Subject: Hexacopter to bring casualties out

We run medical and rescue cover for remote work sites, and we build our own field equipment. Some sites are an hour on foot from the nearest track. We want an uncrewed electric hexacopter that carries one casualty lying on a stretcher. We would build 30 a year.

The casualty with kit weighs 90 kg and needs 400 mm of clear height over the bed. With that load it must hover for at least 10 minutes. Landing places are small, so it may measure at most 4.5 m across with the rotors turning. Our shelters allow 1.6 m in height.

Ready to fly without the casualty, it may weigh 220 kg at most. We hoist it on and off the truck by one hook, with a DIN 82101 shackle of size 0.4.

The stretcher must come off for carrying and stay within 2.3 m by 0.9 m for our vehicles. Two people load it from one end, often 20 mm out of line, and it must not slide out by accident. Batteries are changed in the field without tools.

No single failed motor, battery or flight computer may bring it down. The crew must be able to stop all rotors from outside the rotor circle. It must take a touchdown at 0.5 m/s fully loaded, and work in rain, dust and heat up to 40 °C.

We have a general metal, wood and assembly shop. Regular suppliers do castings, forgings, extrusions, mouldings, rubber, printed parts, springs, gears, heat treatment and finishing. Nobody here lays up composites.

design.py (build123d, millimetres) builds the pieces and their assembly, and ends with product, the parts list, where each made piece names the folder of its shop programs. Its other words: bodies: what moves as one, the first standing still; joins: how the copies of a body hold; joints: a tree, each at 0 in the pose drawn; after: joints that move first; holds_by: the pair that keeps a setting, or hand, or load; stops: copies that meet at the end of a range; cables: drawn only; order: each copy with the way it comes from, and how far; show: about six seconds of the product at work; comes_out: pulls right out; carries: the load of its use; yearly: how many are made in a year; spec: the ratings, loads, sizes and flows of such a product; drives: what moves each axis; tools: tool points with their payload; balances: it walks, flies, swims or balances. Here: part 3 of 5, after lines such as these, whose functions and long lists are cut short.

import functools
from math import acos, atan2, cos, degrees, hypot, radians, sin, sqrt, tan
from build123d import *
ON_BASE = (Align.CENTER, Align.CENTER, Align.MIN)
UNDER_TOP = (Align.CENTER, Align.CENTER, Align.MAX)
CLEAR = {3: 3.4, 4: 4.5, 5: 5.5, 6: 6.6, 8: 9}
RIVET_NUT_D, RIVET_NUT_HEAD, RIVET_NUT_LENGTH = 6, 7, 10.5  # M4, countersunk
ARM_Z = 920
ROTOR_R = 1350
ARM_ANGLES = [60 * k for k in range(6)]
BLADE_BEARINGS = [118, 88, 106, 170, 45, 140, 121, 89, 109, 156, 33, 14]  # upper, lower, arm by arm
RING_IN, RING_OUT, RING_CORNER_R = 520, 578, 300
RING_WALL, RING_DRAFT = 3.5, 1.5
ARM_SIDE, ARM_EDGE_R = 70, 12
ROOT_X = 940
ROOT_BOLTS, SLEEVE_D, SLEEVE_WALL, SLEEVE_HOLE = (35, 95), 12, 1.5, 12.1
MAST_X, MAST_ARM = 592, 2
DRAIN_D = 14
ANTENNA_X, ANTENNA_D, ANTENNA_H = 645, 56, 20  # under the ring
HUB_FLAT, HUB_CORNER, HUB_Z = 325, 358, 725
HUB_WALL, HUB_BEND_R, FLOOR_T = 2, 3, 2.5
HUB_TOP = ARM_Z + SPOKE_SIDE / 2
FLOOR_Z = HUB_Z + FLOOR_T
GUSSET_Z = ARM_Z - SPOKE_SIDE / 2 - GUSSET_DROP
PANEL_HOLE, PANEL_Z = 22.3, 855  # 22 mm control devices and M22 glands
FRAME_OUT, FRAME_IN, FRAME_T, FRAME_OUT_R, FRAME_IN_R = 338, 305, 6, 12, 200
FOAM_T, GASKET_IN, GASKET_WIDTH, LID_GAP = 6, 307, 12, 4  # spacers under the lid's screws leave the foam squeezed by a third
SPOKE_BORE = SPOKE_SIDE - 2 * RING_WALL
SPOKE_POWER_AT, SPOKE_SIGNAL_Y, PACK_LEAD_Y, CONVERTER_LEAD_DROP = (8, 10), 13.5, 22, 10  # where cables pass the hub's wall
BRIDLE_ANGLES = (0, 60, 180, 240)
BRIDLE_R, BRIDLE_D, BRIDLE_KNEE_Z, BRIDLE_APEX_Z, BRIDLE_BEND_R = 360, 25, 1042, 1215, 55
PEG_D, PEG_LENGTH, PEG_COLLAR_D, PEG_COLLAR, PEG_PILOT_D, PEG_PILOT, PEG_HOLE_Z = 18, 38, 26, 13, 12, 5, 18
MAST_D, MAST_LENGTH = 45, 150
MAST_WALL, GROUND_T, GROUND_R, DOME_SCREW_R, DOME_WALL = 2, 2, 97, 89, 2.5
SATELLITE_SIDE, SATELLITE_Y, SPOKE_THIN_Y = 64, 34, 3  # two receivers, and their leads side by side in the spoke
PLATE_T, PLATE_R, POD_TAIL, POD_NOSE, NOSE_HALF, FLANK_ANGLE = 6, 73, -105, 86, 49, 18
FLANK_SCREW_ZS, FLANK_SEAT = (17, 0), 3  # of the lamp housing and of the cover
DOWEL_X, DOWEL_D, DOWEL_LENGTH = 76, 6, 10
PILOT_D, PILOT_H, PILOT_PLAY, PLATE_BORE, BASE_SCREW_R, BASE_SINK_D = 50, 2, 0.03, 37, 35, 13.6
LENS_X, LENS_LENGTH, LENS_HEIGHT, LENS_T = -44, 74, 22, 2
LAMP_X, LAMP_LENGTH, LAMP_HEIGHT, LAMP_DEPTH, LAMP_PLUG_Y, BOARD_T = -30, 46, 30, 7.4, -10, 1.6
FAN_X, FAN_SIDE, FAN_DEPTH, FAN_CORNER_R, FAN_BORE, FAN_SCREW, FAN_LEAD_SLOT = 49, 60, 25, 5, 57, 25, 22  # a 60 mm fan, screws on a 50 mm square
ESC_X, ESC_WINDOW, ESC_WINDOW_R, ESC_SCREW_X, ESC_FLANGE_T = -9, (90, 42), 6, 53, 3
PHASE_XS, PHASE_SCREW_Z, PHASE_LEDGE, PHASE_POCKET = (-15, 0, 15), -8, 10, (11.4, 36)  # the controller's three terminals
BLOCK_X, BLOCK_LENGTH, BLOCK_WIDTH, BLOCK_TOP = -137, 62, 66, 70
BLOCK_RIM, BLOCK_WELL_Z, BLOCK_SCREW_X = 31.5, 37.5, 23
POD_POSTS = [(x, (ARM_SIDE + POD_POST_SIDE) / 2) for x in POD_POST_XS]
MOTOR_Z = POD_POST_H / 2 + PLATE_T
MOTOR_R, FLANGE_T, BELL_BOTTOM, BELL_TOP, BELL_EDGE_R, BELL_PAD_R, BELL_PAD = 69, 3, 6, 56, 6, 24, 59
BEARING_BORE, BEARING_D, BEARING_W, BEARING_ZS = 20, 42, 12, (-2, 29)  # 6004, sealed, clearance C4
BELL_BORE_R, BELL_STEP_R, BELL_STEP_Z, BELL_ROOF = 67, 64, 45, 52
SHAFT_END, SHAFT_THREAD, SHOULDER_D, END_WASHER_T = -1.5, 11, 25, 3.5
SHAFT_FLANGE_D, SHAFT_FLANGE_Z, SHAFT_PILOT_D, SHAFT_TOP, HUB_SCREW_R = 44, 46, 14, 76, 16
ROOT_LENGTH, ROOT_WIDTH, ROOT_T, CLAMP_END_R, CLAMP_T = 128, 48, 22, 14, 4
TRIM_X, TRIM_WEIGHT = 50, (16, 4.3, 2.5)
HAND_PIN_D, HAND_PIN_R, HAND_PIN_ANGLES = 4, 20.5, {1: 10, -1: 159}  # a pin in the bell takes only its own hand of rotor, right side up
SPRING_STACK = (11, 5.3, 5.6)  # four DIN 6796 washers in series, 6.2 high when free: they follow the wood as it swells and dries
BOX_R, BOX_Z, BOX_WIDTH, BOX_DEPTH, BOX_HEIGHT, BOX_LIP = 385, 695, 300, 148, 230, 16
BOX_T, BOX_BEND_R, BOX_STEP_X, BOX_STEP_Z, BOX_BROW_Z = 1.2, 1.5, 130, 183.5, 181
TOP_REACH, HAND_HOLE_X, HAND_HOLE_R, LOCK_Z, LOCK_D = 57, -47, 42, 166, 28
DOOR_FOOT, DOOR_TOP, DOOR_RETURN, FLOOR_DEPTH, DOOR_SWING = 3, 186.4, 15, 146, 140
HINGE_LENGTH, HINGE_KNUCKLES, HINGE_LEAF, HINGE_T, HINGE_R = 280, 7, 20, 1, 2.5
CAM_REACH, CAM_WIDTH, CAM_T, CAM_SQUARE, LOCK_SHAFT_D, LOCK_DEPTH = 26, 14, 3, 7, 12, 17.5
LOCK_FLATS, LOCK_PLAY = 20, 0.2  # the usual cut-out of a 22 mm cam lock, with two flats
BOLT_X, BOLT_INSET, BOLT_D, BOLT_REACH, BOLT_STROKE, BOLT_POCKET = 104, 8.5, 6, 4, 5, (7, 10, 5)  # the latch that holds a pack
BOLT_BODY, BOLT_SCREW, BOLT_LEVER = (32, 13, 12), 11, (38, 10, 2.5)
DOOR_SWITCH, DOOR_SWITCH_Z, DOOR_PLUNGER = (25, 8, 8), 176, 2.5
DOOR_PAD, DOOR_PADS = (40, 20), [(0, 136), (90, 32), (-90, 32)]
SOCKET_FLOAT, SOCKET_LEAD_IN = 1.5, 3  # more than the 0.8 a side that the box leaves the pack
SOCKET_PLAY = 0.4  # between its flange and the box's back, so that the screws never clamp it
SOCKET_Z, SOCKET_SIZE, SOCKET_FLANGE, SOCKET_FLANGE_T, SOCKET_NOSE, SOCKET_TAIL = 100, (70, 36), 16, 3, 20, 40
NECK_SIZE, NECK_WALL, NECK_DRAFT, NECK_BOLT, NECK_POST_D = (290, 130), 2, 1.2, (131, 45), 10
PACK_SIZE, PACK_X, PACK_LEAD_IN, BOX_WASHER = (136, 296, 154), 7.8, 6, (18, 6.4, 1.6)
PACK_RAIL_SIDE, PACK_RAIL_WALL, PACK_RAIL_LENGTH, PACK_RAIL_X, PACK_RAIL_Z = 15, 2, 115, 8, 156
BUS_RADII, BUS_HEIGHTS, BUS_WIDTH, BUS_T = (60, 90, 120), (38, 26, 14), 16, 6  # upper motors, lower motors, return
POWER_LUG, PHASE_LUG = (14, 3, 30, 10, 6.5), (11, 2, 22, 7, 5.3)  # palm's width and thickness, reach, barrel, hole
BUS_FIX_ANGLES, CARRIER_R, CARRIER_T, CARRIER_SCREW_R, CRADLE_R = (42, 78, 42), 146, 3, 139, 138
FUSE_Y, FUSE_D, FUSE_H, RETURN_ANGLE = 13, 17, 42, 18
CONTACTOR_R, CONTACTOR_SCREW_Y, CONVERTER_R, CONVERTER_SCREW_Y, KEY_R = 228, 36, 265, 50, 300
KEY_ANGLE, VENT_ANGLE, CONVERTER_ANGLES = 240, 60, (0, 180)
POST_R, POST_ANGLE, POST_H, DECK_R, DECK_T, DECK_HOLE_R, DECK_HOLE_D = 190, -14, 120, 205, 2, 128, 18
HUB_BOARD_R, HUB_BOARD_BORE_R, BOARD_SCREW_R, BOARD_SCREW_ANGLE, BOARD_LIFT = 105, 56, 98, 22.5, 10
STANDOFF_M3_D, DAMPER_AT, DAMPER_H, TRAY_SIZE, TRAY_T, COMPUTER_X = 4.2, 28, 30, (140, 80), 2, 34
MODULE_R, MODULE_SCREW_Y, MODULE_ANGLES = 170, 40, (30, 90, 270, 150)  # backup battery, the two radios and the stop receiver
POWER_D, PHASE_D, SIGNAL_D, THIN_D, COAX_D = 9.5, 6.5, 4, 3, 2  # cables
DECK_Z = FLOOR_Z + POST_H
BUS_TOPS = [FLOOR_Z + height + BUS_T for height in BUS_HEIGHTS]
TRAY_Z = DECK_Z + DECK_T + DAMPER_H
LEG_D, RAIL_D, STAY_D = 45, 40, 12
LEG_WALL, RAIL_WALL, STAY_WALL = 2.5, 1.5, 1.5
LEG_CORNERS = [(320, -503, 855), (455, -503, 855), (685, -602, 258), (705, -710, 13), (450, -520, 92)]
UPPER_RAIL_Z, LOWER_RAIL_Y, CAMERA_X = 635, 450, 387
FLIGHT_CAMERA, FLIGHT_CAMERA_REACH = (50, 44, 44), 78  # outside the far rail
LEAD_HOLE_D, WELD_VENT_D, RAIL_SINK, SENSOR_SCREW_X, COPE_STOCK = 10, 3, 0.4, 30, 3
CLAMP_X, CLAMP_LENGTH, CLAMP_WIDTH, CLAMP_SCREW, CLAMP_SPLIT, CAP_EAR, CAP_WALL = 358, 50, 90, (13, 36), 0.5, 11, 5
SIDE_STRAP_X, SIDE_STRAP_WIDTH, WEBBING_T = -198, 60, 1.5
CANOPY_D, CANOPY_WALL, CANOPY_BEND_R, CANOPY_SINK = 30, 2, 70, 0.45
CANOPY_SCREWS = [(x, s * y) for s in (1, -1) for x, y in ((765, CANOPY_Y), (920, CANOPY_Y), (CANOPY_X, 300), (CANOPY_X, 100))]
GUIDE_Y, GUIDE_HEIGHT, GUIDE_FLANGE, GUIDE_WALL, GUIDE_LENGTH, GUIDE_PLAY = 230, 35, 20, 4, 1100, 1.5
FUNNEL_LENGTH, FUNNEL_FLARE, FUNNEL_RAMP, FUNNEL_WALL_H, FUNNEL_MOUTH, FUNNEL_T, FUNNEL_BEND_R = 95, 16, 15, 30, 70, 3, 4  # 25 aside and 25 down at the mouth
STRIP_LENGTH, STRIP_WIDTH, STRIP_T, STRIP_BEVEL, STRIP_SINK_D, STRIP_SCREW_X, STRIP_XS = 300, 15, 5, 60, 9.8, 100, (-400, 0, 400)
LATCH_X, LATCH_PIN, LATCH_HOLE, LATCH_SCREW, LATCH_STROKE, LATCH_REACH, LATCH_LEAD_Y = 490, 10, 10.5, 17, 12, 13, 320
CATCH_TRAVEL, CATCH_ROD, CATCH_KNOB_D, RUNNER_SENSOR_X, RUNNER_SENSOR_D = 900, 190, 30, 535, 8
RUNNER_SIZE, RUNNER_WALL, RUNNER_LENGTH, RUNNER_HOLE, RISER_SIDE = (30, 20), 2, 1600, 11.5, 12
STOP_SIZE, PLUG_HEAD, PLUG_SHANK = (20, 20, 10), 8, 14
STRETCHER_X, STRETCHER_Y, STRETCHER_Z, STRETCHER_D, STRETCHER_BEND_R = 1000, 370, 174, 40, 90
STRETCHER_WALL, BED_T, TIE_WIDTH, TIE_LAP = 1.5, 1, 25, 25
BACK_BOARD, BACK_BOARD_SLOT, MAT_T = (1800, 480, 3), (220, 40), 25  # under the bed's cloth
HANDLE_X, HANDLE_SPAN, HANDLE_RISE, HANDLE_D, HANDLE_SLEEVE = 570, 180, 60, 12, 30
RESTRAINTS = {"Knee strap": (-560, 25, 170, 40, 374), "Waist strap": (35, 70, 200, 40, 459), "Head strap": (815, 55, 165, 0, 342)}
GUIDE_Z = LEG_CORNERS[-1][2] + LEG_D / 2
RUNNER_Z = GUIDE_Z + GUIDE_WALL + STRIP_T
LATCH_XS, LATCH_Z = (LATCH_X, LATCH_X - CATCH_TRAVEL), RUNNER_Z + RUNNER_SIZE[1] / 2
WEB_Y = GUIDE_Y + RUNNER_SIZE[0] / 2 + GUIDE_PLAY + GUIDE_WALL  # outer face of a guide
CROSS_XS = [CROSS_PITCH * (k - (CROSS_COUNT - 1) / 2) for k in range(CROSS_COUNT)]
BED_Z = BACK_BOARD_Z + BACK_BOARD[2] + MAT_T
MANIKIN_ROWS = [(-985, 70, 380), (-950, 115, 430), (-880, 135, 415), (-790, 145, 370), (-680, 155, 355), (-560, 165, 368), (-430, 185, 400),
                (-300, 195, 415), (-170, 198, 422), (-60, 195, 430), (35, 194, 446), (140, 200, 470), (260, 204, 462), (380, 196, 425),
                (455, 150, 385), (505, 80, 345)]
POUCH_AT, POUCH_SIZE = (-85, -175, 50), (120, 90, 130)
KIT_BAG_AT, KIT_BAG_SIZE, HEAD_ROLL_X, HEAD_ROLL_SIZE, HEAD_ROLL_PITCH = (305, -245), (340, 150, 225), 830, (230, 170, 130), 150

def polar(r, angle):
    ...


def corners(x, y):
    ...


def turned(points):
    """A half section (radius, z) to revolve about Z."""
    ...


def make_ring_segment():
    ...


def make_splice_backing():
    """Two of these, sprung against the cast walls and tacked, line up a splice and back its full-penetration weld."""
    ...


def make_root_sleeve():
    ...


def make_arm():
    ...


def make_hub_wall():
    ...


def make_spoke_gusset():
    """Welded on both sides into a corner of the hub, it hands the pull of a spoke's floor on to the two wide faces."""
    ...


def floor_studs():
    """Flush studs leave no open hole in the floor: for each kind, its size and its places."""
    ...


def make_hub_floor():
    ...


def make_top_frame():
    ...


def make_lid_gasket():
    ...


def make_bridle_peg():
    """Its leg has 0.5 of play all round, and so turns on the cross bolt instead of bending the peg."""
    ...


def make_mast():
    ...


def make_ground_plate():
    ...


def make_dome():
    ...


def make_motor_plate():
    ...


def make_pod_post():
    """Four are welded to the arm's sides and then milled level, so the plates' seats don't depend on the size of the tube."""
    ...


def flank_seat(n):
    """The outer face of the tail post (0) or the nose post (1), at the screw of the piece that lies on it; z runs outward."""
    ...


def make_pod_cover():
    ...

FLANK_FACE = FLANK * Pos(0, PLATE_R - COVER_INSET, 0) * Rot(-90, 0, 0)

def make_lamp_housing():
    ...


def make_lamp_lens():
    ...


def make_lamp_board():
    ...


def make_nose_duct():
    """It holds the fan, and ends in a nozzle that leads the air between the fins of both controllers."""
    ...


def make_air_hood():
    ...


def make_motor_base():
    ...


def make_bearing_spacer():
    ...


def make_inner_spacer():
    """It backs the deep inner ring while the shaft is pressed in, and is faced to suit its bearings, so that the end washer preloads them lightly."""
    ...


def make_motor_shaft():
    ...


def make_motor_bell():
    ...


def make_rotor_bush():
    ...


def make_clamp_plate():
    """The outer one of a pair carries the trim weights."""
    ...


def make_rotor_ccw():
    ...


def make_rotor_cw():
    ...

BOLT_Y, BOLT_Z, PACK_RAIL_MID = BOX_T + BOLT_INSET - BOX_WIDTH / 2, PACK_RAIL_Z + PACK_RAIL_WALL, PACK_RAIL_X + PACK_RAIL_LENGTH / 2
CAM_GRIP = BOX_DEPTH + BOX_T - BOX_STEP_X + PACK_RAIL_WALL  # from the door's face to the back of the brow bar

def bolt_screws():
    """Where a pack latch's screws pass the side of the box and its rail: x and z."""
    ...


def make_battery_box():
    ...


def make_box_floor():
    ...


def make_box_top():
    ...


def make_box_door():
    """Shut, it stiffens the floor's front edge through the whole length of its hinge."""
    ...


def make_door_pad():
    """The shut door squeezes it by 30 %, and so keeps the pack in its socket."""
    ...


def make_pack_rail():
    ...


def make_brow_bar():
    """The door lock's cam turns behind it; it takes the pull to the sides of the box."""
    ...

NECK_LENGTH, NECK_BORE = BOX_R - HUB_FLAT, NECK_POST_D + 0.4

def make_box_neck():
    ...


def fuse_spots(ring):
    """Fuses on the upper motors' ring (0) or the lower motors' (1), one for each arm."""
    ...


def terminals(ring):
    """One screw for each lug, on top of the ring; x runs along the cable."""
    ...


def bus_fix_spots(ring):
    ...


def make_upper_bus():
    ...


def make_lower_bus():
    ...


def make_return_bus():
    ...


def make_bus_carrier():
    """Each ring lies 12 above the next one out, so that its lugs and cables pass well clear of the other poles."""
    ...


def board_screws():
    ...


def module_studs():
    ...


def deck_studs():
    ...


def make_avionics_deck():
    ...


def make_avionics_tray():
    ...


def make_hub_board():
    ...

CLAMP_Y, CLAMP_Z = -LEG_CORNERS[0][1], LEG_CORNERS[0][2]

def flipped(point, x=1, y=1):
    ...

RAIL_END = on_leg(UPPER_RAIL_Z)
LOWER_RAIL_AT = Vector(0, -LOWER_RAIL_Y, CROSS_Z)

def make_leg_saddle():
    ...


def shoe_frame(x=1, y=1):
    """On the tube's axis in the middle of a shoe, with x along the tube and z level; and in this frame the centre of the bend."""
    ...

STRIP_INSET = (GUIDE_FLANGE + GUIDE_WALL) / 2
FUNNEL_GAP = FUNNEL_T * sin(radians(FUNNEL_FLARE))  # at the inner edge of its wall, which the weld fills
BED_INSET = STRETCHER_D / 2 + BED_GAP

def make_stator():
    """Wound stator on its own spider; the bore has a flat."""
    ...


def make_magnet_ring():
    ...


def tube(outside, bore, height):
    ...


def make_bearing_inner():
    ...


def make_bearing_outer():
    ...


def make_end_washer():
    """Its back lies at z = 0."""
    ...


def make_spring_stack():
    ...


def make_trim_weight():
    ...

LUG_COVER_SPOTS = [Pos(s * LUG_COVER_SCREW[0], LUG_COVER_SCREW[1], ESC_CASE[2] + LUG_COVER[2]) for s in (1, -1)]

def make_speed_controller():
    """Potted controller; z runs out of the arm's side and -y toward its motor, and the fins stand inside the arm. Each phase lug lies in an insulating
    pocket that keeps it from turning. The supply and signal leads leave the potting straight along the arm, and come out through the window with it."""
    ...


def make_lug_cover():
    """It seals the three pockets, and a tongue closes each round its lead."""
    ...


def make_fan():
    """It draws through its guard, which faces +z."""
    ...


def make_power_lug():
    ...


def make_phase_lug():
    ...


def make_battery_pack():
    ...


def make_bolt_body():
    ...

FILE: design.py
def make_pack_bolt():
    """Its bevel rides over the pack on the way in, and drops into a pocket as the socket mates. It holds whatever the door does, until a finger lifts its lever."""
    tip = BOX_T + PACK_SIZE[2] - BOLT_REACH - BOLT_Z
    with BuildPart() as bolt:
        with Locations((0, 0, tip)):
            Cylinder(BOLT_D / 2, BOLT_BODY[2] - tip, align=ON_BASE)
        split(bisect_by=Plane((1 - BOLT_D / 2, 0, tip), z_dir=(-1, 0, 1)))
        with Locations((-BOLT_D, 0, BOLT_BODY[2])):
            Box(BOLT_LEVER[0] + BOLT_D, *BOLT_LEVER[1:], align=(Align.MIN, Align.CENTER, Align.MIN))
    return bolt.part


def make_door_switch():
    """Its plunger ends at z = 0, as the locked door presses it; the pads hold an unlocked door off it."""
    length, *section = DOOR_SWITCH
    with BuildPart() as switch:
        Cylinder(2, DOOR_PLUNGER, align=UNDER_TOP)
        with Locations((0, 0, -DOOR_PLUNGER)):
            Box(*section, length, align=UNDER_TOP)
    return switch.part


def make_pack_socket():
    with BuildPart() as socket:
        with BuildSketch(Plane.XY.offset(SOCKET_NOSE)):
            RectangleRounded(*SOCKET_SIZE, 6)
        extrude(amount=-SOCKET_NOSE - SOCKET_TAIL)
        chamfer(socket.faces().sort_by(Axis.Z)[-1].edges(), SOCKET_LEAD_IN)
        with BuildSketch(Plane.XY.offset(-SOCKET_PLAY)):
            RectangleRounded(*[side + SOCKET_FLANGE for side in SOCKET_SIZE], 6)
        extrude(amount=-SOCKET_FLANGE_T)
    return socket.part


def make_box_washer():
    return tube(*BOX_WASHER)


def hinge_half(leaf, first):
    """A leaf with every other knuckle, about an axis along y."""
    pitch = HINGE_LENGTH / HINGE_KNUCKLES
    with BuildPart() as half:
        extrude(leaf, amount=HINGE_LENGTH / 2, both=True)
        for k in range(HINGE_KNUCKLES):
            with Locations(Pos(0, pitch * (k + 0.5) - HINGE_LENGTH / 2) * Rot(90, 0, 0)):
                if k % 2 == first:
                    Cylinder(HINGE_R, pitch - 0.4)
                else:
                    Cylinder(HINGE_R + 0.2, pitch + 0.4, mode=Mode.SUBTRACT)
    return half.part


def make_hinge_fixed():
    with BuildSketch(Plane.XZ) as leaf:
        with Locations((0, HINGE_R)):
            Rectangle(HINGE_LEAF, HINGE_T, align=Align.MAX)
        with Locations(Rot(0, 0, -DOOR_SWING) * Pos(HINGE_T / 2, 0)):  # the stop
            Rectangle(HINGE_T, 2 * HINGE_R, align=Align.MIN)
    return hinge_half(leaf.sketch, 0)


def make_hinge_moving():
    with BuildSketch(Plane.XZ) as leaf:
        Rectangle(HINGE_T, HINGE_LEAF, align=(Align.CENTER, Align.MIN))
    return hinge_half(leaf.sketch, 1)


def make_lock_body():
    with BuildPart() as body:
        add(panel_unit([(LOCK_D / 2, 0), (LOCK_D / 2, 3), (LOCK_D / 2 - 2, 4)], LOCK_DEPTH, LOCK_SHAFT_D + 0.1))
        with GridLocations(1, LOCK_FLATS + LOCK_D, 1, 2):
            Box(LOCK_D, LOCK_D, LOCK_DEPTH, align=UNDER_TOP, mode=Mode.SUBTRACT)
    return body.part


def make_lock_nut():
    return make_panel_nut()


def make_lock_knob():
    r = LOCK_SHAFT_D / 2
    with BuildPart() as knob:
        revolve(turned([(0, -CAM_GRIP), (r, -CAM_GRIP), (r, 4), (10, 4), (10, 6), (0, 6)]), Axis.Z)
        with BuildSketch(Plane.XY.offset(6)):  # wing
            SlotOverall(24, 6, rotation=90)
        extrude(amount=10)
        with Locations((0, 0, -CAM_GRIP)):
            Box(CAM_SQUARE, CAM_SQUARE, CAM_T - 0.2, align=UNDER_TOP)
            Cylinder(2.5, 12, mode=Mode.SUBTRACT)
    return knob.part


def make_lock_cam():
    with BuildPart() as cam:
        with BuildSketch(Plane.XY.offset(-CAM_GRIP)):
            SlotCenterPoint((0, (CAM_REACH - CAM_WIDTH / 2) / 2), (0, 0), CAM_WIDTH)
        extrude(amount=-CAM_T)
        chamfer(cam.faces().sort_by(Axis.Z)[-1].edges(), 1.5)  # it draws the door in against its pads
        with Locations((0, 0, -CAM_GRIP)):
            Box(CAM_SQUARE + 0.1, CAM_SQUARE + 0.1, CAM_T, align=UNDER_TOP, mode=Mode.SUBTRACT)
    return cam.part


def flanged_unit(size, screw_y, hole, round_body=False):
    with BuildPart() as unit:
        with BuildSketch():
            RectangleRounded(22, 2 * screw_y + 14, 6)
        extrude(amount=4)
        with BuildSketch():
            Circle(size[0] / 2) if round_body else RectangleRounded(*size[:2], 4)
        extrude(amount=size[2])
        with GridLocations(1, 2 * screw_y, 1, 2):
            Hole(hole / 2)
    return unit.part


def make_contactor():
    with BuildPart() as contactor:
        add(flanged_unit((56, 56, 58), CONTACTOR_SCREW_Y, CLEAR[5], True))
        with GridLocations(28, 1, 2, 1):
            Cylinder(7, 76, align=ON_BASE)
    return contactor.part


def make_converter():
    with BuildPart() as converter:
        add(flanged_unit((62, 84, 20), CONVERTER_SCREW_Y, CLEAR[4]))
        with GridLocations(1, 10, 1, 8):
            Box(56, 2, 30, align=ON_BASE)
    return converter.part


def make_fuse():
    with BuildPart() as fuse:
        Cylinder(FUSE_D / 2, FUSE_H, align=ON_BASE)
        Cylinder(5, FUSE_H + 12, align=ON_BASE)
        Cylinder(3, 8, align=UNDER_TOP)
    return fuse.part


def tapped_post(section, height, size, depth):
    """A post with a tapped hole in each end."""
    with BuildPart() as post:
        extrude(section, amount=height)
        with Locations((0, 0, depth / 2), (0, 0, height - depth / 2)):
            Cylinder(size / 2, depth, mode=Mode.SUBTRACT)
    return post.part


POSTS = {"Deck post": (POST_H, 5, 15), "Neck post": (NECK_LENGTH, 6, 15), "Damper": (DAMPER_H, 4, 11)}  # height, thread, its depth


def make_deck_post():
    return tapped_post(RegularPolygon(4, 6, major_radius=False), *POSTS["Deck post"])


def make_neck_post():
    return tapped_post(Circle(NECK_POST_D / 2), *POSTS["Neck post"])


def make_damper():
    return tapped_post(Circle(6), *POSTS["Damper"])


def make_lid_spacer():
    return tube(10, 5.3, LID_GAP)


def make_rivet_nut():
    r, head = RIVET_NUT_D / 2, RIVET_NUT_HEAD / 2
    with BuildPart() as nut:
        revolve(turned([(2.2, 0), (head, 0), (r, r - head), (r, 0.5 - RIVET_NUT_LENGTH), (r - 0.5, -RIVET_NUT_LENGTH), (2, -RIVET_NUT_LENGTH), (2, -4), (2.2, -4)]), Axis.Z)
    return nut.part


def case(length, width, height):
    with BuildPart() as unit:
        Box(length, width, height, align=ON_BASE)
        fillet(unit.edges().filter_by(Axis.Z), 4)
    return unit.part


def make_flight_computer():
    return case(62, 42, 22)


def make_radio():
    with BuildPart() as radio:
        add(flanged_unit((56, 66, 26), MODULE_SCREW_Y, CLEAR[4]))
        with BuildSketch(Plane.XY.offset(26)):  # fan
            Circle(20)
            Circle(8, mode=Mode.SUBTRACT)
        extrude(amount=-6, mode=Mode.SUBTRACT)
    return radio.part


def make_backup_battery():
    return flanged_unit((56, 66, 40), MODULE_SCREW_Y, CLEAR[4])


def make_stop_receiver():
    return flanged_unit((56, 66, 20), MODULE_SCREW_Y, CLEAR[4])


def make_antenna():
    with BuildPart() as antenna:
        Cylinder(ANTENNA_D / 2, ANTENNA_H, align=ON_BASE)
        fillet(antenna.faces().sort_by(Axis.Z)[-1].edges(), 6)
    return antenna.part


def make_satellite_receiver():
    return case(SATELLITE_SIDE, SATELLITE_SIDE, 22)


def panel_unit(front, behind, bore=0):
    """A device for a 22 mm hole: its front as (radius, z) and the length behind the panel."""
    with BuildPart() as unit:
        revolve(turned([(0, -behind), (11, -behind), (11, 0), *front, (0, front[-1][1])]), Axis.Z)
        if bore:
            Hole(bore / 2)
    return unit.part


def make_stop_button():
    return panel_unit([(15, 0), (15, 12), (10, 12), (10, 20), (20, 20), (20, 27), (14, 32)], 42)


def make_key_switch():
    return panel_unit([(15, 0), (15, 9), (10, 12)], 42)


def make_vent():
    return panel_unit([(14, 0), (14, 6), (12, 8)], 10)


def make_gland():
    return panel_unit([(14, 0), (14, 16), (10, 22)], 9, 11)


def grommet(hole, wall, bore):
    """For a wall whose outer face lies at z = 0."""
    r, lip, bore = hole / 2, hole / 2 + 2, bore / 2
    with BuildPart() as part:
        revolve(turned([(bore, 1.5), (lip, 1.5), (lip, 0), (r, 0), (r, -wall), (r + 0.7, -wall), (r - 0.5, -wall - 2), (bore, -wall - 2)]), Axis.Z)
    return part.part


def make_mast_grommet():
    return grommet(DRAIN_D, RING_WALL, 2 * SPOKE_THIN_Y + SIGNAL_D + 0.5)


def make_leg_grommet():
    return grommet(LEAD_HOLE_D, LEG_WALL, SIGNAL_D + 2)


def cable_entry(size, corner, cables):
    """A split rubber insert for an opening in the hub's wall, whose inner face lies at z = 0; cables are (x, y, d)."""
    with BuildPart() as entry:
        for z, grow, depth in ((-3, 2.5, 3), (0, 0, 6), (HUB_WALL, 0.7, 1.5)):
            with BuildSketch(Plane.XY.offset(z)):
                RectangleRounded(size[0] + 2 * grow, size[1] + 2 * grow, corner + grow)
            extrude(amount=depth)
        for x, y, d in cables:
            with Locations((x, y)):
                Hole(d / 2 + 0.1)
    return entry.part


def make_spoke_entry():
    return cable_entry((SPOKE_BORE, SPOKE_BORE), 4, [(*at, POWER_D) for at in corners(*SPOKE_POWER_AT)] + [(s * y, 0, SIGNAL_D) for s in (1, -1) for y in (SPOKE_THIN_Y, SPOKE_SIGNAL_Y)])


def make_pack_entry():
    return cable_entry(SOCKET_SIZE, 6, [(0, 0, POWER_D), (-PACK_LEAD_Y, 0, POWER_D), (PACK_LEAD_Y, 0, THIN_D), (PACK_LEAD_Y, -CONVERTER_LEAD_DROP, SIGNAL_D)])


def make_leg_plug():
    r = LEG_D / 2 - LEG_WALL
    with BuildPart() as plug:
        revolve(turned([(7, 3), (LEG_D / 2 - 1, 3), (LEG_D / 2, 0), (r, 0), (r, 1 - PLUG_SHANK), (r - 1, -PLUG_SHANK), (r - 3, -PLUG_SHANK), (r - 3, 0), (7, 0)]), Axis.Z)
    return plug.part


def make_runner_plug():
    """Its sloping head leads the runner into its guide."""
    bore = [side - 2 * RUNNER_WALL for side in RUNNER_SIZE]
    with BuildPart() as plug:
        with BuildSketch():
            Rectangle(*RUNNER_SIZE)
        extrude(amount=PLUG_HEAD, taper=35)
        Box(*bore, PLUG_SHANK, align=UNDER_TOP)
        Box(*[side - 4 for side in bore], PLUG_SHANK, align=UNDER_TOP, mode=Mode.SUBTRACT)
    return plug.part


def make_panel_nut():
    with BuildPart() as nut:
        with BuildSketch():
            RegularPolygon(13.5, 6, major_radius=False)
        extrude(amount=4)
        Hole(11)
    return nut.part


def rail_mount():
    """The saddle of a sensor, on the middle line of a rail."""
    with BuildPart() as mount:
        with Locations((0, 0, RAIL_D / 2 - 2)):
            Box(70, 16, 5, align=ON_BASE)
            Cylinder(11, 22, align=ON_BASE)
        Cylinder(RAIL_D / 2, 80, rotation=(0, 90, 0), mode=Mode.SUBTRACT)
        with GridLocations(2 * SENSOR_SCREW_X, 1, 2, 1):
            Hole(CLEAR[4] / 2)
    return mount.part


def make_ball_camera():
    with BuildPart() as camera:
        add(rail_mount())
        with Locations((0, 0, 58)):
            Sphere(25)
            with Locations(Rot(-115, 0, 0) * Pos(0, 0, 22)):
                Cylinder(9, 6, align=ON_BASE, mode=Mode.SUBTRACT)
    return camera.part


def make_flight_camera():
    """It stands out from the rail, clear of leg and stretcher, with one lens ahead (-x), one aside and one straight down."""
    length, width, height = FLIGHT_CAMERA
    with BuildPart() as camera:
        with Locations((0, -FLIGHT_CAMERA_REACH, 30)):
            Box(length, width, height)
            fillet(camera.edges(), 6)
            with Locations(Rot(0, -90, 0) * Pos(0, 0, length / 2), Rot(90, 0, 0) * Pos(0, 0, width / 2), Rot(180, 0, 0) * Pos(0, 0, height / 2)):
                Hole(12, 2)
        add(rail_mount())
        with Locations((0, 0, 36)):
            Box(18, FLIGHT_CAMERA_REACH, 12, align=(Align.CENTER, Align.MAX, Align.CENTER))
    return camera.part


def make_radar():
    with BuildPart() as radar:
        add(rail_mount())
        with Locations((0, -35, 38)):
            Box(44, 96, 20, align=ON_BASE)
    return radar.part


def make_latch_body():
    with BuildPart() as body:
        with BuildSketch():
            SlotOverall(2 * LATCH_SCREW + 12, 18)
        extrude(amount=4)
        Cylinder(9, 32, align=ON_BASE)
        Hole(LATCH_PIN / 2 + 0.05)
        with GridLocations(2 * LATCH_SCREW, 1, 2, 1):
            Hole(CLEAR[4] / 2)
    return body.part


def make_latch_pin():
    r, tip = LATCH_PIN / 2, -LATCH_REACH
    with BuildPart() as pin:
        revolve(turned([(0, tip), (r - 1, tip), (r, tip + 1), (r, 32), (8, 32), (8, 40), (11, 43), (11, 48), (0, 48)]), Axis.Z)
    return pin.part


def make_catch_body():
    return make_latch_body()


def make_catch_pin():
    """Its bevel lets the stretcher in; its other side stops it on the way out. A rod brings its knob out beside the stretcher, 45 clear of all that slides."""
    r = LATCH_PIN / 2
    with BuildPart() as pin:
        add(make_latch_pin())
        Cylinder(r, CATCH_ROD + CATCH_KNOB_D / 2, align=ON_BASE)
        with Locations((0, 0, CATCH_ROD + CATCH_KNOB_D / 2)):
            Sphere(CATCH_KNOB_D / 2)
        with BuildSketch(Plane.XZ):
            Polygon((1 - r, -LATCH_REACH), (r + 1, -LATCH_REACH), (r + 1, LATCH_PIN - LATCH_REACH), align=None)
        extrude(amount=LATCH_PIN, both=True, mode=Mode.SUBTRACT)
    return pin.part


def make_runner_sensor():
    """Its face lies flush with the inside of the guide."""
    with BuildPart() as sensor:
        with Locations((0, 0, -GUIDE_WALL)):
            Cylinder(RUNNER_SENSOR_D / 2, 30, align=ON_BASE)
        with BuildSketch():
            RegularPolygon(6.5, 6, major_radius=False)
        extrude(amount=4)
    return sensor.part


def band(shapes, thickness, width, plane):
    """Webbing or cord drawn tight round circles (x, y, radius), listed anticlockwise."""
    with BuildPart() as part:
        for grow, mode in ((thickness, Mode.ADD), (0, Mode.SUBTRACT)):
            ways = [degrees(atan2(b[1] - a[1], b[0] - a[0]) - acos((a[2] - b[2]) / hypot(b[0] - a[0], b[1] - a[1]))) for a, b in zip(shapes, shapes[1:] + shapes[:1])]
            with BuildSketch(plane):
                with BuildLine():
                    spot = lambda k, angle: Vector(*shapes[k][:2]) + Vector(*polar(shapes[k][2] + grow, angle))
                    for k, way in enumerate(ways):
                        ThreePointArc(spot(k, ways[k - 1]), spot(k, way - (way - ways[k - 1]) % 360 / 2), spot(k, way))
                        Line(spot(k, way), spot((k + 1) % len(shapes), way))
                make_face()
            extrude(amount=width / 2, both=True, mode=mode)
    return part.part

def make_bed_tie():
    """Webbing round the frame's tube; its two ends are sewn to the two faces of the bed."""
    rise = BED_Z + BED_T / 2 - STRETCHER_Z
    with BuildPart() as tie:
        add(band([(0, 0, STRETCHER_D / 2), (BED_INSET - 4, rise, BED_T / 2)], WEBBING_T, TIE_WIDTH, Plane.XZ))
        with Locations((BED_INSET - 4, 0, rise)):
            Box(TIE_LAP + 4, TIE_WIDTH, BED_T + 2 * WEBBING_T - 0.2, align=(Align.MIN, Align.CENTER, Align.CENTER))
        with Locations((BED_INSET, 0, rise)):
            Box(TIE_LAP, TIE_WIDTH, BED_T, align=(Align.MIN, Align.CENTER, Align.CENTER), mode=Mode.SUBTRACT)
    return tie.part


def make_mat():
    inset = BED_INSET + TIE_LAP + 1
    with BuildPart() as mat:
        with BuildSketch():
            RectangleRounded(2 * (STRETCHER_X - inset), 2 * (STRETCHER_Y - inset), STRETCHER_BEND_R - inset)
        extrude(amount=MAT_T)
    return mat.part


def make_carry_loop():
    """A rope handle between two sleeves on the frame's tube."""
    r, half = STRETCHER_D / 2, HANDLE_SPAN / 2
    with BuildPart() as loop:
        with BuildLine() as path:
            ThreePointArc((-half, 0, r + 3), (0, 0, HANDLE_RISE), (half, 0, r + 3))
        with BuildSketch(Plane(path.line @ 0, z_dir=path.line % 0)):
            Circle(HANDLE_D / 2)
        sweep()
        with GridLocations(HANDLE_SPAN, 1, 2, 1):
            Cylinder(r + 4, HANDLE_SLEEVE, rotation=(0, 90, 0))
        Cylinder(r, 2 * HANDLE_SPAN, rotation=(0, 90, 0), mode=Mode.SUBTRACT)
    return loop.part


def make_side_strap():
    rise = (flipped(RAIL_END, 0) - LOWER_RAIL_AT).length
    with BuildPart() as strap:
        add(band([(0, 0, RAIL_D / 2), (0, rise, RAIL_D / 2)], WEBBING_T, SIDE_STRAP_WIDTH, Plane.YZ))
        with Locations(Pos(0, -RAIL_D / 2 - 0.5, 48) * Rot(90, 0, 0)):
            Cylinder(27, 9, align=ON_BASE)
    return strap.part


def restraint(name):
    """Webbing with its buckle, over the casualty and looped round both side tubes."""
    _, width, half, middle, top = RESTRAINTS[name]
    r, shoulder = STRETCHER_D / 2, 70
    rails = [(-STRETCHER_Y, STRETCHER_Z, r), (STRETCHER_Y, STRETCHER_Z, r)]
    with BuildPart() as strap:
        add(band(rails + [(middle + s * (half - shoulder), top - shoulder, shoulder) for s in (1, -1)], WEBBING_T, width, Plane.YZ))
        with Locations((0, 0, STRETCHER_Z - r)):
            Box(width, 2 * STRETCHER_Y, r, mode=Mode.SUBTRACT)
        for y, z, _ in rails:
            with Locations((0, y, z)):
                Cylinder(r + WEBBING_T + 0.5, width, rotation=(0, 90, 0))
                Cylinder(r, width, rotation=(0, 90, 0), mode=Mode.SUBTRACT)
        with Locations((0, middle, top + 0.5)):
            Box(width + 10, 60, 9, align=ON_BASE)
    return strap.part


def make_knee_strap():
    return restraint("Knee strap")


def make_waist_strap():
    return restraint("Waist strap")


def make_head_strap():
    return restraint("Head strap")


def make_manikin():
    pouch = cushion(POUCH_SIZE, 20)
    with BuildPart() as manikin:
        for x, half, top in MANIKIN_ROWS:
            height = top - BED_Z - BED_T
            with BuildSketch(Plane.YZ.offset(x)):
                with Locations((0, height / 2)):
                    RectangleRounded(2 * half, height, 0.45 * min(2 * half, height))
        loft()
        with Locations((590, 0, 105)):
            Sphere(102, rotation=(0, 0, 90))
        with Locations(POUCH_AT):
            add(pouch)
    return manikin.part


def cushion(size, radius):
    with BuildPart() as part:
        Box(*size, align=ON_BASE)
        fillet(part.edges(), radius)
    return part.part


def make_kit_bag():
    return cushion(KIT_BAG_SIZE, 68)


def make_head_roll():
    """A blanket, rolled up from both ends."""
    half = cushion(HEAD_ROLL_SIZE, 60)
    with BuildPart() as roll:
        with GridLocations(1, HEAD_ROLL_PITCH, 1, 2):
            add(half)
    return roll.part


# ---------------------------------------------------------------- standard fasteners

CAP_HEADS = {4: (7, 4, 3), 5: (8.5, 5, 4), 6: (10, 6, 5), 8: (13, 8, 6)}
BUTTON_HEADS = {3: (5.7, 1.65, 2), 4: (7.6, 2.2, 2.5), 5: (9.5, 2.75, 3), 6: (10.5, 3.3, 4), 8: (14, 4.4, 5)}
WASHERS = {5: (10, 5.3, 1)}
LOCK_NUTS = {4: (7, 3.2, 5), 5: (8, 4.7, 6), 6: (10, 5.2, 7), 8: (13, 6.8, 9.2)}


def fastener(name):
    """A standard part from its name."""
    standard, size = name.split()
    d, length = [float(v) for v in (size.lstrip("M") + "x0").split("x")[:2]]
    r = d / 2
    shank = [(0, -length), (0.8 * r, -length), (r, 0.2 * r - length)]
    with BuildPart() as part:
        if standard == "ISO10511":
            flats, height, total = LOCK_NUTS[d]
            with BuildSketch():
                RegularPolygon(flats / 2, 6, major_radius=False)
            extrude(amount=height)
            Cylinder(0.46 * flats, total, align=ON_BASE)
            Hole(r)
        elif standard == "STANDOFF":
            add(tube(STANDOFF_M3_D, d, length))
        elif standard == "ISO7089":
            add(tube(*WASHERS[d]))
        elif standard == "STUD":
            revolve(turned([(0, 0), (r, 0), (r, length - 0.12 * d), (0.76 * r, length), (0, length)]), Axis.Z)
        elif standard == "ISO2338":
            Cylinder(r, length, align=ON_BASE)
            chamfer(part.edges().filter_by(GeomType.CIRCLE), 0.4)
        elif standard == "TAPPING":
            revolve(turned([(0, -length), (0.35, -length), (r, 2.8 - length), (r, 0), (3.3, 0), (3.3, 1.7), (2.2, 2.9), (0, 2.9)]), Axis.Z)
            with Locations((0, 0, 2.9)), PolarLocations(0, 2, angular_range=180):
                Box(3.4, 0.8, 3, mode=Mode.SUBTRACT)
        else:
            if standard == "ISO10642":
                top, key, head = 0, BUTTON_HEADS[d][2], [(r, -0.62 * d), (1.12 * d, 0), (0, 0)]
            elif standard == "ISO4762":
                across, top, key = CAP_HEADS[d]
                head = [(r, 0), (across / 2, 0), (across / 2, 0.9 * top), (0.45 * across, top), (0, top)]
            else:
                across, top, key = BUTTON_HEADS[d]
                head = [(r, 0), (across / 2, 0), (across / 2, 0.15 * top), (0.42 * across, 0.6 * top), (0.23 * across, top), (0, top)]
            revolve(turned(shank + head), Axis.Z)
            with BuildSketch(Plane.XY.offset(top)):
                RegularPolygon(key / 2, 6, major_radius=False)
            extrude(amount=-0.5 * d, mode=Mode.SUBTRACT)
    return part.part


# ---------------------------------------------------------------- where everything stands

OVER = Rot(180, 0, 0)
OUTWARD = Rot(0, 90, 0) * Rot(0, 0, 90)  # z along +x, y up
QUARTERS = [(1, -1), (1, 1), (-1, 1), (-1, -1)]
SECTORS = [Rot(0, 0, a) for a in ARM_ANGLES]
WEDGES = [Rot(0, 0, a + 30) for a in ARM_ANGLES]
HALVES = [Rot(0, 0, 0), Rot(0, 0, 180)]
ARMS = [sector * Pos(0, 0, ARM_Z) for sector in SECTORS]
PODS = [arm * Pos(ROTOR_R, 0, 0) for arm in ARMS]
SIDES = [pod * turn for pod in PODS for turn in (Rot(0, 0, 0), OVER)]  # upper and lower half of each pod
MOTORS = [side * Pos(0, 0, MOTOR_Z) for side in SIDES]
ROTORS = [motor * Rot(0, 0, (bearing - ARM_ANGLES[i // 2]) * (-1) ** i) for i, (motor, bearing) in enumerate(zip(MOTORS, BLADE_BEARINGS))]
SENSES = [-(-1) ** (i // 2 + i) for i in range(12)]  # 1: anticlockwise from above
CLAMP_TOP = BELL_PAD + 2 * CLAMP_T + ROOT_T
ROTOR_SEATS = {sense: [hub * Pos(0, 0, (BELL_PAD + CLAMP_TOP) / 2) * Rot(180 * (i % 2), 0, 0) for i, hub in enumerate(ROTORS) if SENSES[i] == sense] for sense in (1, -1)}
HAND_PINS = [hub * Pos(*polar(HAND_PIN_R, HAND_PIN_ANGLES[sense] * (-1) ** i), BELL_ROOF) for i, (hub, sense) in enumerate(zip(ROTORS, SENSES))]
CONTROLLERS = [side * Pos(0, ARM_SIDE / 2, 0) * Rot(-90, 0, 0) for side in SIDES]
FANS = [pod * Pos(FAN_X, 0) * OUTWARD for pod in PODS]
SPLICES = [wedge * Pos((RING_IN + RING_OUT) / 2, 0, ARM_Z) for wedge in WEDGES]
UNDERSIDES = [arm * OVER * Pos(0, 0, ARM_SIDE / 2) for arm in ARMS[::3]]  # of the two segments that carry an antenna
BOXES = [wedge * Pos(BOX_R, 0, BOX_Z) for wedge in WEDGES]
NECKS = [box * Pos(0, 0, SOCKET_Z) * OUTWARD for box in BOXES]
HINGES = [box * Pos(BOX_DEPTH - HINGE_T / 2, 0, -HINGE_R) for box in BOXES]
LOCKS = [box * Pos(BOX_DEPTH + BOX_T, 0, LOCK_Z) * OUTWARD for box in BOXES]
BOLTS = [box * Pos(BOLT_X, BOLT_Y, BOLT_Z) for box in BOXES]
DOOR_SWITCH_Y = BOX_WIDTH / 2 - BOX_T - DOOR_SWITCH[1] / 2
TERMINALS = [place for ring in range(3) for place in terminals(ring)]
PEGS = [Rot(0, 0, a) * Pos(BRIDLE_R, 0, HUB_TOP + FRAME_T) for a in BRIDLE_ANGLES]
PEG_BOLTS = [peg * Pos(0, 0, PEG_COLLAR + PEG_HOLE_Z) * Rot(90, 0, 0) for peg in PEGS]
MAST_FOOT = ARMS[MAST_ARM] * Pos(MAST_X, 0, ARM_SIDE / 2)
MAST_TOP = MAST_FOOT * Pos(0, 0, MAST_LENGTH)
PANELS = [sector * Pos(HUB_CORNER, 0, PANEL_Z) * OUTWARD for sector in SECTORS]
ENTRIES = [sector * Pos(HUB_CORNER - HUB_WALL, 0, ARM_Z) * OUTWARD for sector in SECTORS] + [wedge * Pos(HUB_FLAT - HUB_WALL, 0, BOX_Z + SOCKET_Z) * OUTWARD for wedge in WEDGES]
FLOOR_PORTS = [Pos(*polar(KEY_R, a), HUB_Z) * OVER for a in (KEY_ANGLE, VENT_ANGLE)]
CONTACTORS = [wedge * Pos(CONTACTOR_R, 0, FLOOR_Z) for wedge in WEDGES]
CONVERTERS = [Rot(0, 0, a) * Pos(CONVERTER_R, 0, FLOOR_Z) for a in CONVERTER_ANGLES]
MODULES = [Rot(0, 0, a) * Pos(MODULE_R, 0, DECK_Z + DECK_T) for a in MODULE_ANGLES]
CLAMPS = [Pos(x * CLAMP_X, y * CLAMP_Y, CLAMP_Z) * OUTWARD for x, y in QUARTERS]
CAPS = [clamp * Rot(0, 0, 180) for clamp in CLAMPS]
SENSOR_SEATS = [Pos(x * CAMERA_X, -y * RAIL_END.Y, UPPER_RAIL_Z) * Rot(0, 0, 90 + 90 * y) for x, y in QUARTERS]
GUIDES = [half * Pos(0, WEB_Y, GUIDE_Z + GUIDE_HEIGHT / 2) * Rot(90, 0, 0) for half in HALVES]
FUNNELS = {s: Pos(GUIDE_LENGTH / 2 + FUNNEL_GAP, s * (WEB_Y - GUIDE_WALL), GUIDE_Z + FUNNEL_T) * Rot(0, 0, s * FUNNEL_FLARE) * Rot(0, FUNNEL_RAMP, 0) for s in (1, -1)}
LATCHES = [half * Pos(x, WEB_Y, LATCH_Z) * Rot(-90, 0, 0) for half in HALVES for x in LATCH_XS]  # the first is the catch
RUNNER_SENSORS = [Pos(-RUNNER_SENSOR_X, y * WEB_Y, LATCH_Z) * Rot(-90 * y, 0, 0) for y in (1, -1)]
LEG_ENDS = [Pos(x * LEG_CORNERS[0][0], y * CLAMP_Y, CLAMP_Z) * Rot(0, -90 * x, 0) for x, y in QUARTERS]
SHOES = [shoe_frame(x, -y)[0].location for x, y in QUARTERS]
RUNNERS = [half * Pos(0, GUIDE_Y, LATCH_Z) for half in HALVES]
RUNNER_ENDS = [runner * half * Pos(RUNNER_LENGTH / 2, 0) * OUTWARD for runner in RUNNERS for half in HALVES]
RISERS = [Pos(x, s * (GUIDE_Y - (RUNNER_SIZE[0] - RISER_SIDE) / 2), RUNNER_Z + RUNNER_SIZE[1] + RISER_SIDE / 2) for s in (1, -1) for x in CROSS_XS]
STOPS = [Pos((GUIDE_LENGTH + STOP_SIZE[0]) / 2, s * (GUIDE_Y + (RUNNER_SIZE[0] - STOP_SIZE[1]) / 2), RUNNER_Z + RUNNER_SIZE[1] + STOP_SIZE[2] / 2) for s in (1, -1)]
STRIPS = [half * Pos(x, WEB_Y - STRIP_INSET, GUIDE_Z + GUIDE_WALL) for half in HALVES for x in STRIP_XS]
STRIP_SPOTS = [Pos(s * STRIP_SCREW_X, 0) for s in (1, -1)]
CONTROLLER_SPOTS = [Pos(ESC_X + s * ESC_SCREW_X, 0) for s in (1, -1)]
PHASE_SPOTS = [Pos(x, -PHASE_SCREW_Z, PHASE_LEDGE) * Rot(0, 0, -90) for x in PHASE_XS]
COVER_SPOTS = [Pos(BLOCK_X + s * BLOCK_SCREW_X, 0) for s in (1, -1)]
SENSOR_SPOTS = [Pos(s * SENSOR_SCREW_X, 0, RAIL_D / 2) for s in (1, -1)]
CANOPIES = [half * Pos(0, 0, UPPER_RAIL_Z) for half in HALVES]
CANOPY_SPOTS = [Pos(x, y, CANOPY_D / 2) for x, y in CANOPY_SCREWS]
TRIM_SPOTS = [Pos(s * TRIM_X, 0, CLAMP_TOP) for s in (1, -1)]
HUB_SCREWS = [Pos(*polar(HUB_SCREW_R, a), CLAMP_TOP) for a in (45, 135, 225, 315)]
BASE_SCREWS = [Pos(*polar(BASE_SCREW_R, a), 0.08 - PLATE_T) * OVER for a in (45, 135, 225, 315)]
PLATE_SCREWS = [Pos(x, s * y, 0) for x, y in POD_POSTS for s in (1, -1)]
# Screws without a lock nut go in with thread locker. Torques: hub screws 3.5 N m, plate and shaft screws 5, clamp screws 8, root bolts 10.
STANDARD = {"Root bolt": "ISO7380 M8x80", "Root nut": "ISO10511 M8", "Plate screw": "ISO4762 M5x16", "Flank screw": "ISO7380 M3x10", "Plate dowel": "ISO2338 6x10",
            "Phase screw": "ISO4762 M5x8", "Fan screw": "TAPPING 3.5x32", "Shaft screw": "ISO10642 M5x12", "Hand pin": "ISO2338 4x20",
            "Trim screw": "ISO7380 M4x6", "Lug cover screw": "ISO10642 M3x8", "Bolt screw": "ISO7380 M3x10",
            "Controller screw": "ISO7380 M4x12", "Cover screw": "ISO7380 M4x12", "Base screw": "ISO10642 M6x16", "Hub screw": "ISO4762 M5x50",
            "Box screw": "ISO7380 M6x12", "Neck screw": "ISO4762 M6x12", "Cam screw": "ISO7380 M5x8",
            "Lid screw": "ISO7380 M5x16", "Lid washer": "ISO7089 M5", "Bridle bolt": "ISO4762 M6x35", "Bridle nut": "ISO10511 M6", "Dome screw": "TAPPING 3.5x13",
            "Contactor stud": "STUD M5x15", "Post stud": "STUD M5x15", "Converter stud": "STUD M4x15", "Carrier stud": "STUD M4x12", "Deck stud": "STUD M4x12",
            "Contactor nut": "ISO10511 M5", "Converter nut": "ISO10511 M4", "Carrier nut": "ISO10511 M4", "Module nut": "ISO10511 M4",
            "Bus screw": "TAPPING 3.5x13", "Terminal screw": "ISO4762 M6x10", "Deck screw": "ISO7380 M5x10", "Board standoff": "STANDOFF M3x10", "Board screw": "ISO7380 M3x6",
            "Tray screw": "ISO7380 M4x8", "Clamp screw": "ISO4762 M8x30", "Sensor screw": "ISO7380 M4x12", "Strip screw": "ISO10642 M4x16",
            "Strip nut": "ISO10511 M4", "Latch screw": "ISO4762 M4x8", "Canopy screw": "ISO7380 M4x12"}


def each(places, part):
    return [place * part for place in places]


def fixing(name, places):
    return each(places, fastener(STANDARD[name]))


def within(frames, spots):
    return [frame * spot for frame in frames for spot in spots]


def level(spots, z):
    return [Pos(x, y, z) for x, y, *_ in spots]


def on_studs(name, height=0):
    return level(floor_studs()[name][1], HUB_Z + height)


if __name__ == "__main__":
    assembly = Compound(children=[
        Pos(0, 0, HUB_Z) * make_hub_floor(),  # Hub floor-1
        *fixing("Contactor stud", on_studs("Contactor stud")),  # Contactor stud
        *fixing("Post stud", on_studs("Post stud")),  # Post stud
        *fixing("Converter stud", on_studs("Converter stud")),  # Converter stud
        *fixing("Carrier stud", on_studs("Carrier stud")),  # Carrier stud
        *each(within(HALVES, [Pos(0, 0, FLOOR_Z)]), make_hub_wall()),  # Hub wall
        *each(within(SECTORS, [Pos(0, 0, GUSSET_Z)]), make_spoke_gusset()),  # Spoke gusset
        *each([arm * Rot(180 * (k == MAST_ARM), 0, 0) for k, arm in enumerate(ARMS)], make_ring_segment()),  # Ring segment
        *each(within(SPLICES, [Rot(0, 0, 0), OVER]), make_splice_backing()),  # Splice backing
        Pos(0, 0, HUB_TOP) * make_top_frame(),  # Top frame-1
        *each(CLAMPS, make_leg_saddle()),  # Leg saddle
        MAST_FOOT * make_mast(),  # Mast-1
        *each([MAST_FOOT] + within(UNDERSIDES, [Pos(MAST_X, 0)]), make_mast_grommet()),  # Mast grommet
        *each(within(UNDERSIDES, [Pos(ANTENNA_X, 0)]), make_antenna()),  # Antenna
        MAST_TOP * make_ground_plate(),  # Ground plate-1
        *each([MAST_TOP * Pos(0, s * SATELLITE_Y, GROUND_T) for s in (-1, 1)], make_satellite_receiver()),  # Satellite receiver
        MAST_TOP * Pos(0, 0, GROUND_T) * make_dome(),  # Dome-1
        *fixing("Dome screw", [MAST_TOP * Pos(*polar(DOME_SCREW_R, a)) * OVER for a in (0, 120, 240)]),  # Dome screw
        *each(within(ARMS, [Pos(ROOT_X + x, 0) for x in ROOT_BOLTS]), make_root_sleeve()),  # Root sleeve
        *each(PODS, make_arm()),  # Arm
        *fixing("Root bolt", within(ARMS, [Pos(ROOT_X + x, 0, ARM_SIDE / 2) for x in ROOT_BOLTS])),  # Root bolt
        *fixing("Root nut", within(ARMS, [OVER * Pos(ROOT_X + x, 0, ARM_SIDE / 2) for x in ROOT_BOLTS])),  # Root nut
        *each(within(CONTROLLERS, CONTROLLER_SPOTS) + within(SIDES, [spot * Pos(0, 0, ARM_SIDE / 2) for spot in COVER_SPOTS]) + within(SENSOR_SEATS, [spot * Pos(0, 0, -RAIL_SINK) for spot in SENSOR_SPOTS]) + within(CANOPIES, [spot * Pos(0, 0, -CANOPY_SINK) for spot in CANOPY_SPOTS]), make_rivet_nut()),  # Rivet nut
        *each(CONTROLLERS, make_speed_controller()),  # Speed controller
        *fixing("Controller screw", within(CONTROLLERS, [spot * Pos(0, 0, ESC_FLANGE_T) for spot in CONTROLLER_SPOTS])),  # Controller screw
        *each(within(CONTROLLERS, PHASE_SPOTS), make_phase_lug()),  # Phase lug
        *fixing("Phase screw", within(CONTROLLERS, [spot * Pos(0, 0, PHASE_LUG[1]) for spot in PHASE_SPOTS])),  # Phase screw
        *each(CONTROLLERS, make_lug_cover()),  # Lug cover
        *fixing("Lug cover screw", within(CONTROLLERS, LUG_COVER_SPOTS)),  # Lug cover screw
        *each(within(PODS, [Pos(POD_NOSE, 0)]), make_nose_duct()),  # Nose duct
        *each(FANS, make_fan()),  # Fan
        *fixing("Fan screw", within(FANS, level(corners(FAN_SCREW, FAN_SCREW), FAN_DEPTH))),  # Fan screw
        *each(within(SIDES, [Pos(BLOCK_X, 0)]), make_air_hood()),  # Air hood
        *fixing("Cover screw", within(SIDES, [spot * Pos(0, 0, BLOCK_WELL_Z) for spot in COVER_SPOTS])),  # Cover screw
        *each(within(SIDES, level(POD_POSTS, 0)), make_pod_post()),  # Pod post
        *each(SIDES, make_pod_cover()),  # Pod cover
        *each(SIDES, make_lamp_housing()),  # Lamp housing
        *fixing("Flank screw", within(SIDES, [flank_seat(n) * Pos(0, 0, FLANK_SEAT) for n in range(2)])),  # Flank screw
        *each(within(SIDES, [FLANK_FACE * Pos(LENS_X, 0, -LENS_T)]), make_lamp_lens()),  # Lamp lens
        *each(within(SIDES, [FLANK_FACE * Pos(LAMP_X, 0, -LAMP_DEPTH - BOARD_T)]), make_lamp_board()),  # Lamp board
        *each(MOTORS, make_motor_plate()),  # Motor plate
        *fixing("Plate dowel", within(MOTORS, [Pos(DOWEL_X, 0, -DOWEL_LENGTH - 1)])),  # Plate dowel
        *fixing("Plate screw", within(MOTORS, PLATE_SCREWS)),  # Plate screw
        *each(MOTORS, make_motor_base()),  # Motor base
        *fixing("Base screw", within(MOTORS, BASE_SCREWS)),  # Base screw
        *each(MOTORS, make_stator()),  # Stator
        *each(within(MOTORS, [Pos(0, 0, z) for z in BEARING_ZS]), make_bearing_outer()),  # Bearing outer
        *each(within(MOTORS, [Pos(0, 0, z) for z in BEARING_ZS]), make_bearing_inner()),  # Bearing inner
        *each(within(MOTORS, [Pos(0, 0, BEARING_ZS[0] + BEARING_W)]), make_bearing_spacer()),  # Bearing spacer
        *each(within(MOTORS, [Pos(0, 0, BEARING_ZS[0] + BEARING_W)]), make_inner_spacer()),  # Inner spacer
        *each(ROTORS, make_motor_shaft()),  # Motor shaft
        *each(within(ROTORS, [Pos(0, 0, BEARING_ZS[0]) * OVER]), make_end_washer()),  # End washer
        *fixing("Shaft screw", within(ROTORS, [Pos(0, 0, BEARING_ZS[0] - END_WASHER_T) * OVER])),  # Shaft screw
        *each(ROTORS, make_motor_bell()),  # Motor bell
        *each(ROTORS, make_magnet_ring()),  # Magnet ring
        *fixing("Hand pin", HAND_PINS),  # Hand pin
        *each(within(ROTORS, [Pos(0, 0, BELL_PAD), Pos(0, 0, CLAMP_TOP - CLAMP_T)]), make_clamp_plate()),  # Clamp plate
        *each(ROTOR_SEATS[1], make_rotor_ccw()),  # Rotor CCW
        *each(ROTOR_SEATS[-1], make_rotor_cw()),  # Rotor CW
        *each(within(ROTORS, [Pos(0, 0, (BELL_PAD + CLAMP_TOP) / 2)]), make_rotor_bush()),  # Rotor bush
        *each(within(ROTORS, TRIM_SPOTS), make_trim_weight()),  # Trim weight
        *fixing("Trim screw", within(ROTORS, [spot * Pos(0, 0, TRIM_WEIGHT[2]) for spot in TRIM_SPOTS])),  # Trim screw
        *each(within(ROTORS, HUB_SCREWS), make_spring_stack()),  # Spring stack
        *fixing("Hub screw", within(ROTORS, [spot * Pos(0, 0, SPRING_STACK[2]) for spot in HUB_SCREWS])),  # Hub screw
        *each(BOXES, make_battery_box()),  # Battery box
        *each(BOXES, make_box_floor()),  # Box floor
        *each(BOXES, make_box_top()),  # Box top
        *each(within(BOXES, [Pos(PACK_RAIL_MID, 0, PACK_RAIL_Z) * half * Pos(0, BOX_T - BOX_WIDTH / 2) for half in HALVES]), make_pack_rail()),  # Pack rail
        *each(within(BOXES, [Pos(BOX_STEP_X, 0, BOX_BROW_Z + PACK_RAIL_SIDE) * Rot(0, 0, -90) * OVER]), make_brow_bar()),  # Brow bar
        *each(NECKS, make_box_neck()),  # Box neck
        *each(NECKS, make_pack_socket()),  # Pack socket
        *each(within(NECKS, level(corners(*NECK_BOLT), -NECK_LENGTH)), make_neck_post()),  # Neck post
        *each(within(NECKS, level(corners(*NECK_BOLT), BOX_T)), make_box_washer()),  # Box washer
        *fixing("Box screw", within(NECKS, level(corners(*NECK_BOLT), BOX_T + BOX_WASHER[2]))),  # Box screw
        *fixing("Neck screw", within(NECKS, [spot * OVER for spot in level(corners(*NECK_BOLT), -NECK_LENGTH - HUB_WALL)])),  # Neck screw
        *each(ENTRIES[:6], make_spoke_entry()),  # Spoke entry
        *each(ENTRIES[6:], make_pack_entry()),  # Pack entry
        *each(within(BOXES, [Pos(PACK_X, 0, BOX_T)]), make_battery_pack()),  # Battery pack
        *each(BOLTS, make_bolt_body()),  # Bolt body
        *each(BOLTS, make_pack_bolt()),  # Pack bolt
        *fixing("Bolt screw", within(BOXES, [Pos(x, -BOX_WIDTH / 2, z) * Rot(90, 0, 0) for x, z in bolt_screws()])),  # Bolt screw
        *each(within(BOXES, [Pos(BOX_DEPTH, DOOR_SWITCH_Y, DOOR_SWITCH_Z) * OUTWARD]), make_door_switch()),  # Door switch
        *each(HINGES, make_hinge_fixed()),  # Hinge fixed
        *each(HINGES, make_hinge_moving()),  # Hinge moving
        *each(BOXES, make_box_door()),  # Box door
        *each(within(BOXES, [Pos(BOX_DEPTH, y, z) * OUTWARD for y, z in DOOR_PADS]), make_door_pad()),  # Door pad
        *each(LOCKS, make_lock_body()),  # Lock body
        *each(within(LOCKS, [OVER * Pos(0, 0, BOX_T)]), make_lock_nut()),  # Lock nut
        *each(LOCKS, make_lock_knob()),  # Lock knob
        *each(LOCKS, make_lock_cam()),  # Lock cam
        *fixing("Cam screw", within(LOCKS, [OVER * Pos(0, 0, CAM_GRIP + CAM_T)])),  # Cam screw
        Pos(0, 0, FLOOR_Z) * make_bus_carrier(),  # Bus carrier-1
        *fixing("Carrier nut", on_studs("Carrier stud", FLOOR_T + CARRIER_T)),  # Carrier nut
        Pos(0, 0, BUS_TOPS[0] - BUS_T) * make_upper_bus(),  # Upper bus-1
        Pos(0, 0, BUS_TOPS[1] - BUS_T) * make_lower_bus(),  # Lower bus-1
        Pos(0, 0, BUS_TOPS[2] - BUS_T) * make_return_bus(),  # Return bus-1
        *fixing("Bus screw", [place for ring in range(3) for place in level(bus_fix_spots(ring), BUS_TOPS[ring])]),  # Bus screw
        *each(TERMINALS, make_power_lug()),  # Power lug
        *fixing("Terminal screw", within(TERMINALS, [Pos(0, 0, POWER_LUG[1])])),  # Terminal screw
        *each([place for ring in range(2) for place in level(fuse_spots(ring), BUS_TOPS[ring])], make_fuse()),  # Fuse
        *each(CONTACTORS, make_contactor()),  # Contactor
        *fixing("Contactor nut", on_studs("Contactor stud", FLOOR_T + 4)),  # Contactor nut
        *each(CONVERTERS, make_converter()),  # Converter
        *fixing("Converter nut", on_studs("Converter stud", FLOOR_T + 4)),  # Converter nut
        *each(PANELS[::3], make_stop_button()),  # Stop button
        *each(PANELS[1:3] + PANELS[4:], make_gland()),  # Gland
        FLOOR_PORTS[0] * make_key_switch(),  # Key switch-1
        FLOOR_PORTS[1] * make_vent(),  # Vent-1
        *each(within(PANELS, [OVER * Pos(0, 0, HUB_WALL)]) + within(FLOOR_PORTS, [OVER * Pos(0, 0, FLOOR_T)]), make_panel_nut()),  # Panel nut
        *each(on_studs("Post stud", FLOOR_T), make_deck_post()),  # Deck post
        Pos(0, 0, DECK_Z) * make_avionics_deck(),  # Avionics deck-1
        *fixing("Deck screw", on_studs("Post stud", FLOOR_T + POST_H + DECK_T)),  # Deck screw
        *fixing("Deck stud", level(deck_studs(), DECK_Z)),  # Deck stud
        *fixing("Board standoff", level(board_screws(), DECK_Z)),  # Board standoff
        Pos(0, 0, DECK_Z + BOARD_LIFT) * make_hub_board(),  # Hub board-1
        *fixing("Board screw", level(board_screws(), DECK_Z + BOARD_LIFT + BOARD_T)),  # Board screw
        *each(level(corners(DAMPER_AT, DAMPER_AT), DECK_Z + DECK_T), make_damper()),  # Damper
        Pos(0, 0, TRAY_Z) * make_avionics_tray(),  # Avionics tray-1
        *fixing("Tray screw", level(corners(DAMPER_AT, DAMPER_AT), TRAY_Z + TRAY_T)),  # Tray screw
        *each(within(HALVES, [Pos(COMPUTER_X, 0, TRAY_Z + TRAY_T)]), make_flight_computer()),  # Flight computer
        *each(MODULES[1:3], make_radio()),  # Radio

        MODULES[0] * make_backup_battery(),  # Backup battery-1
        MODULES[3] * make_stop_receiver(),  # Stop receiver-1
        *fixing("Module nut", level(module_studs(), DECK_Z + DECK_T + 4)),  # Module nut
        *each(PEGS, make_bridle_peg()),  # Bridle peg
        Pos(0, 0, HUB_TOP + FRAME_T) * make_lid_gasket(),  # Lid gasket-1
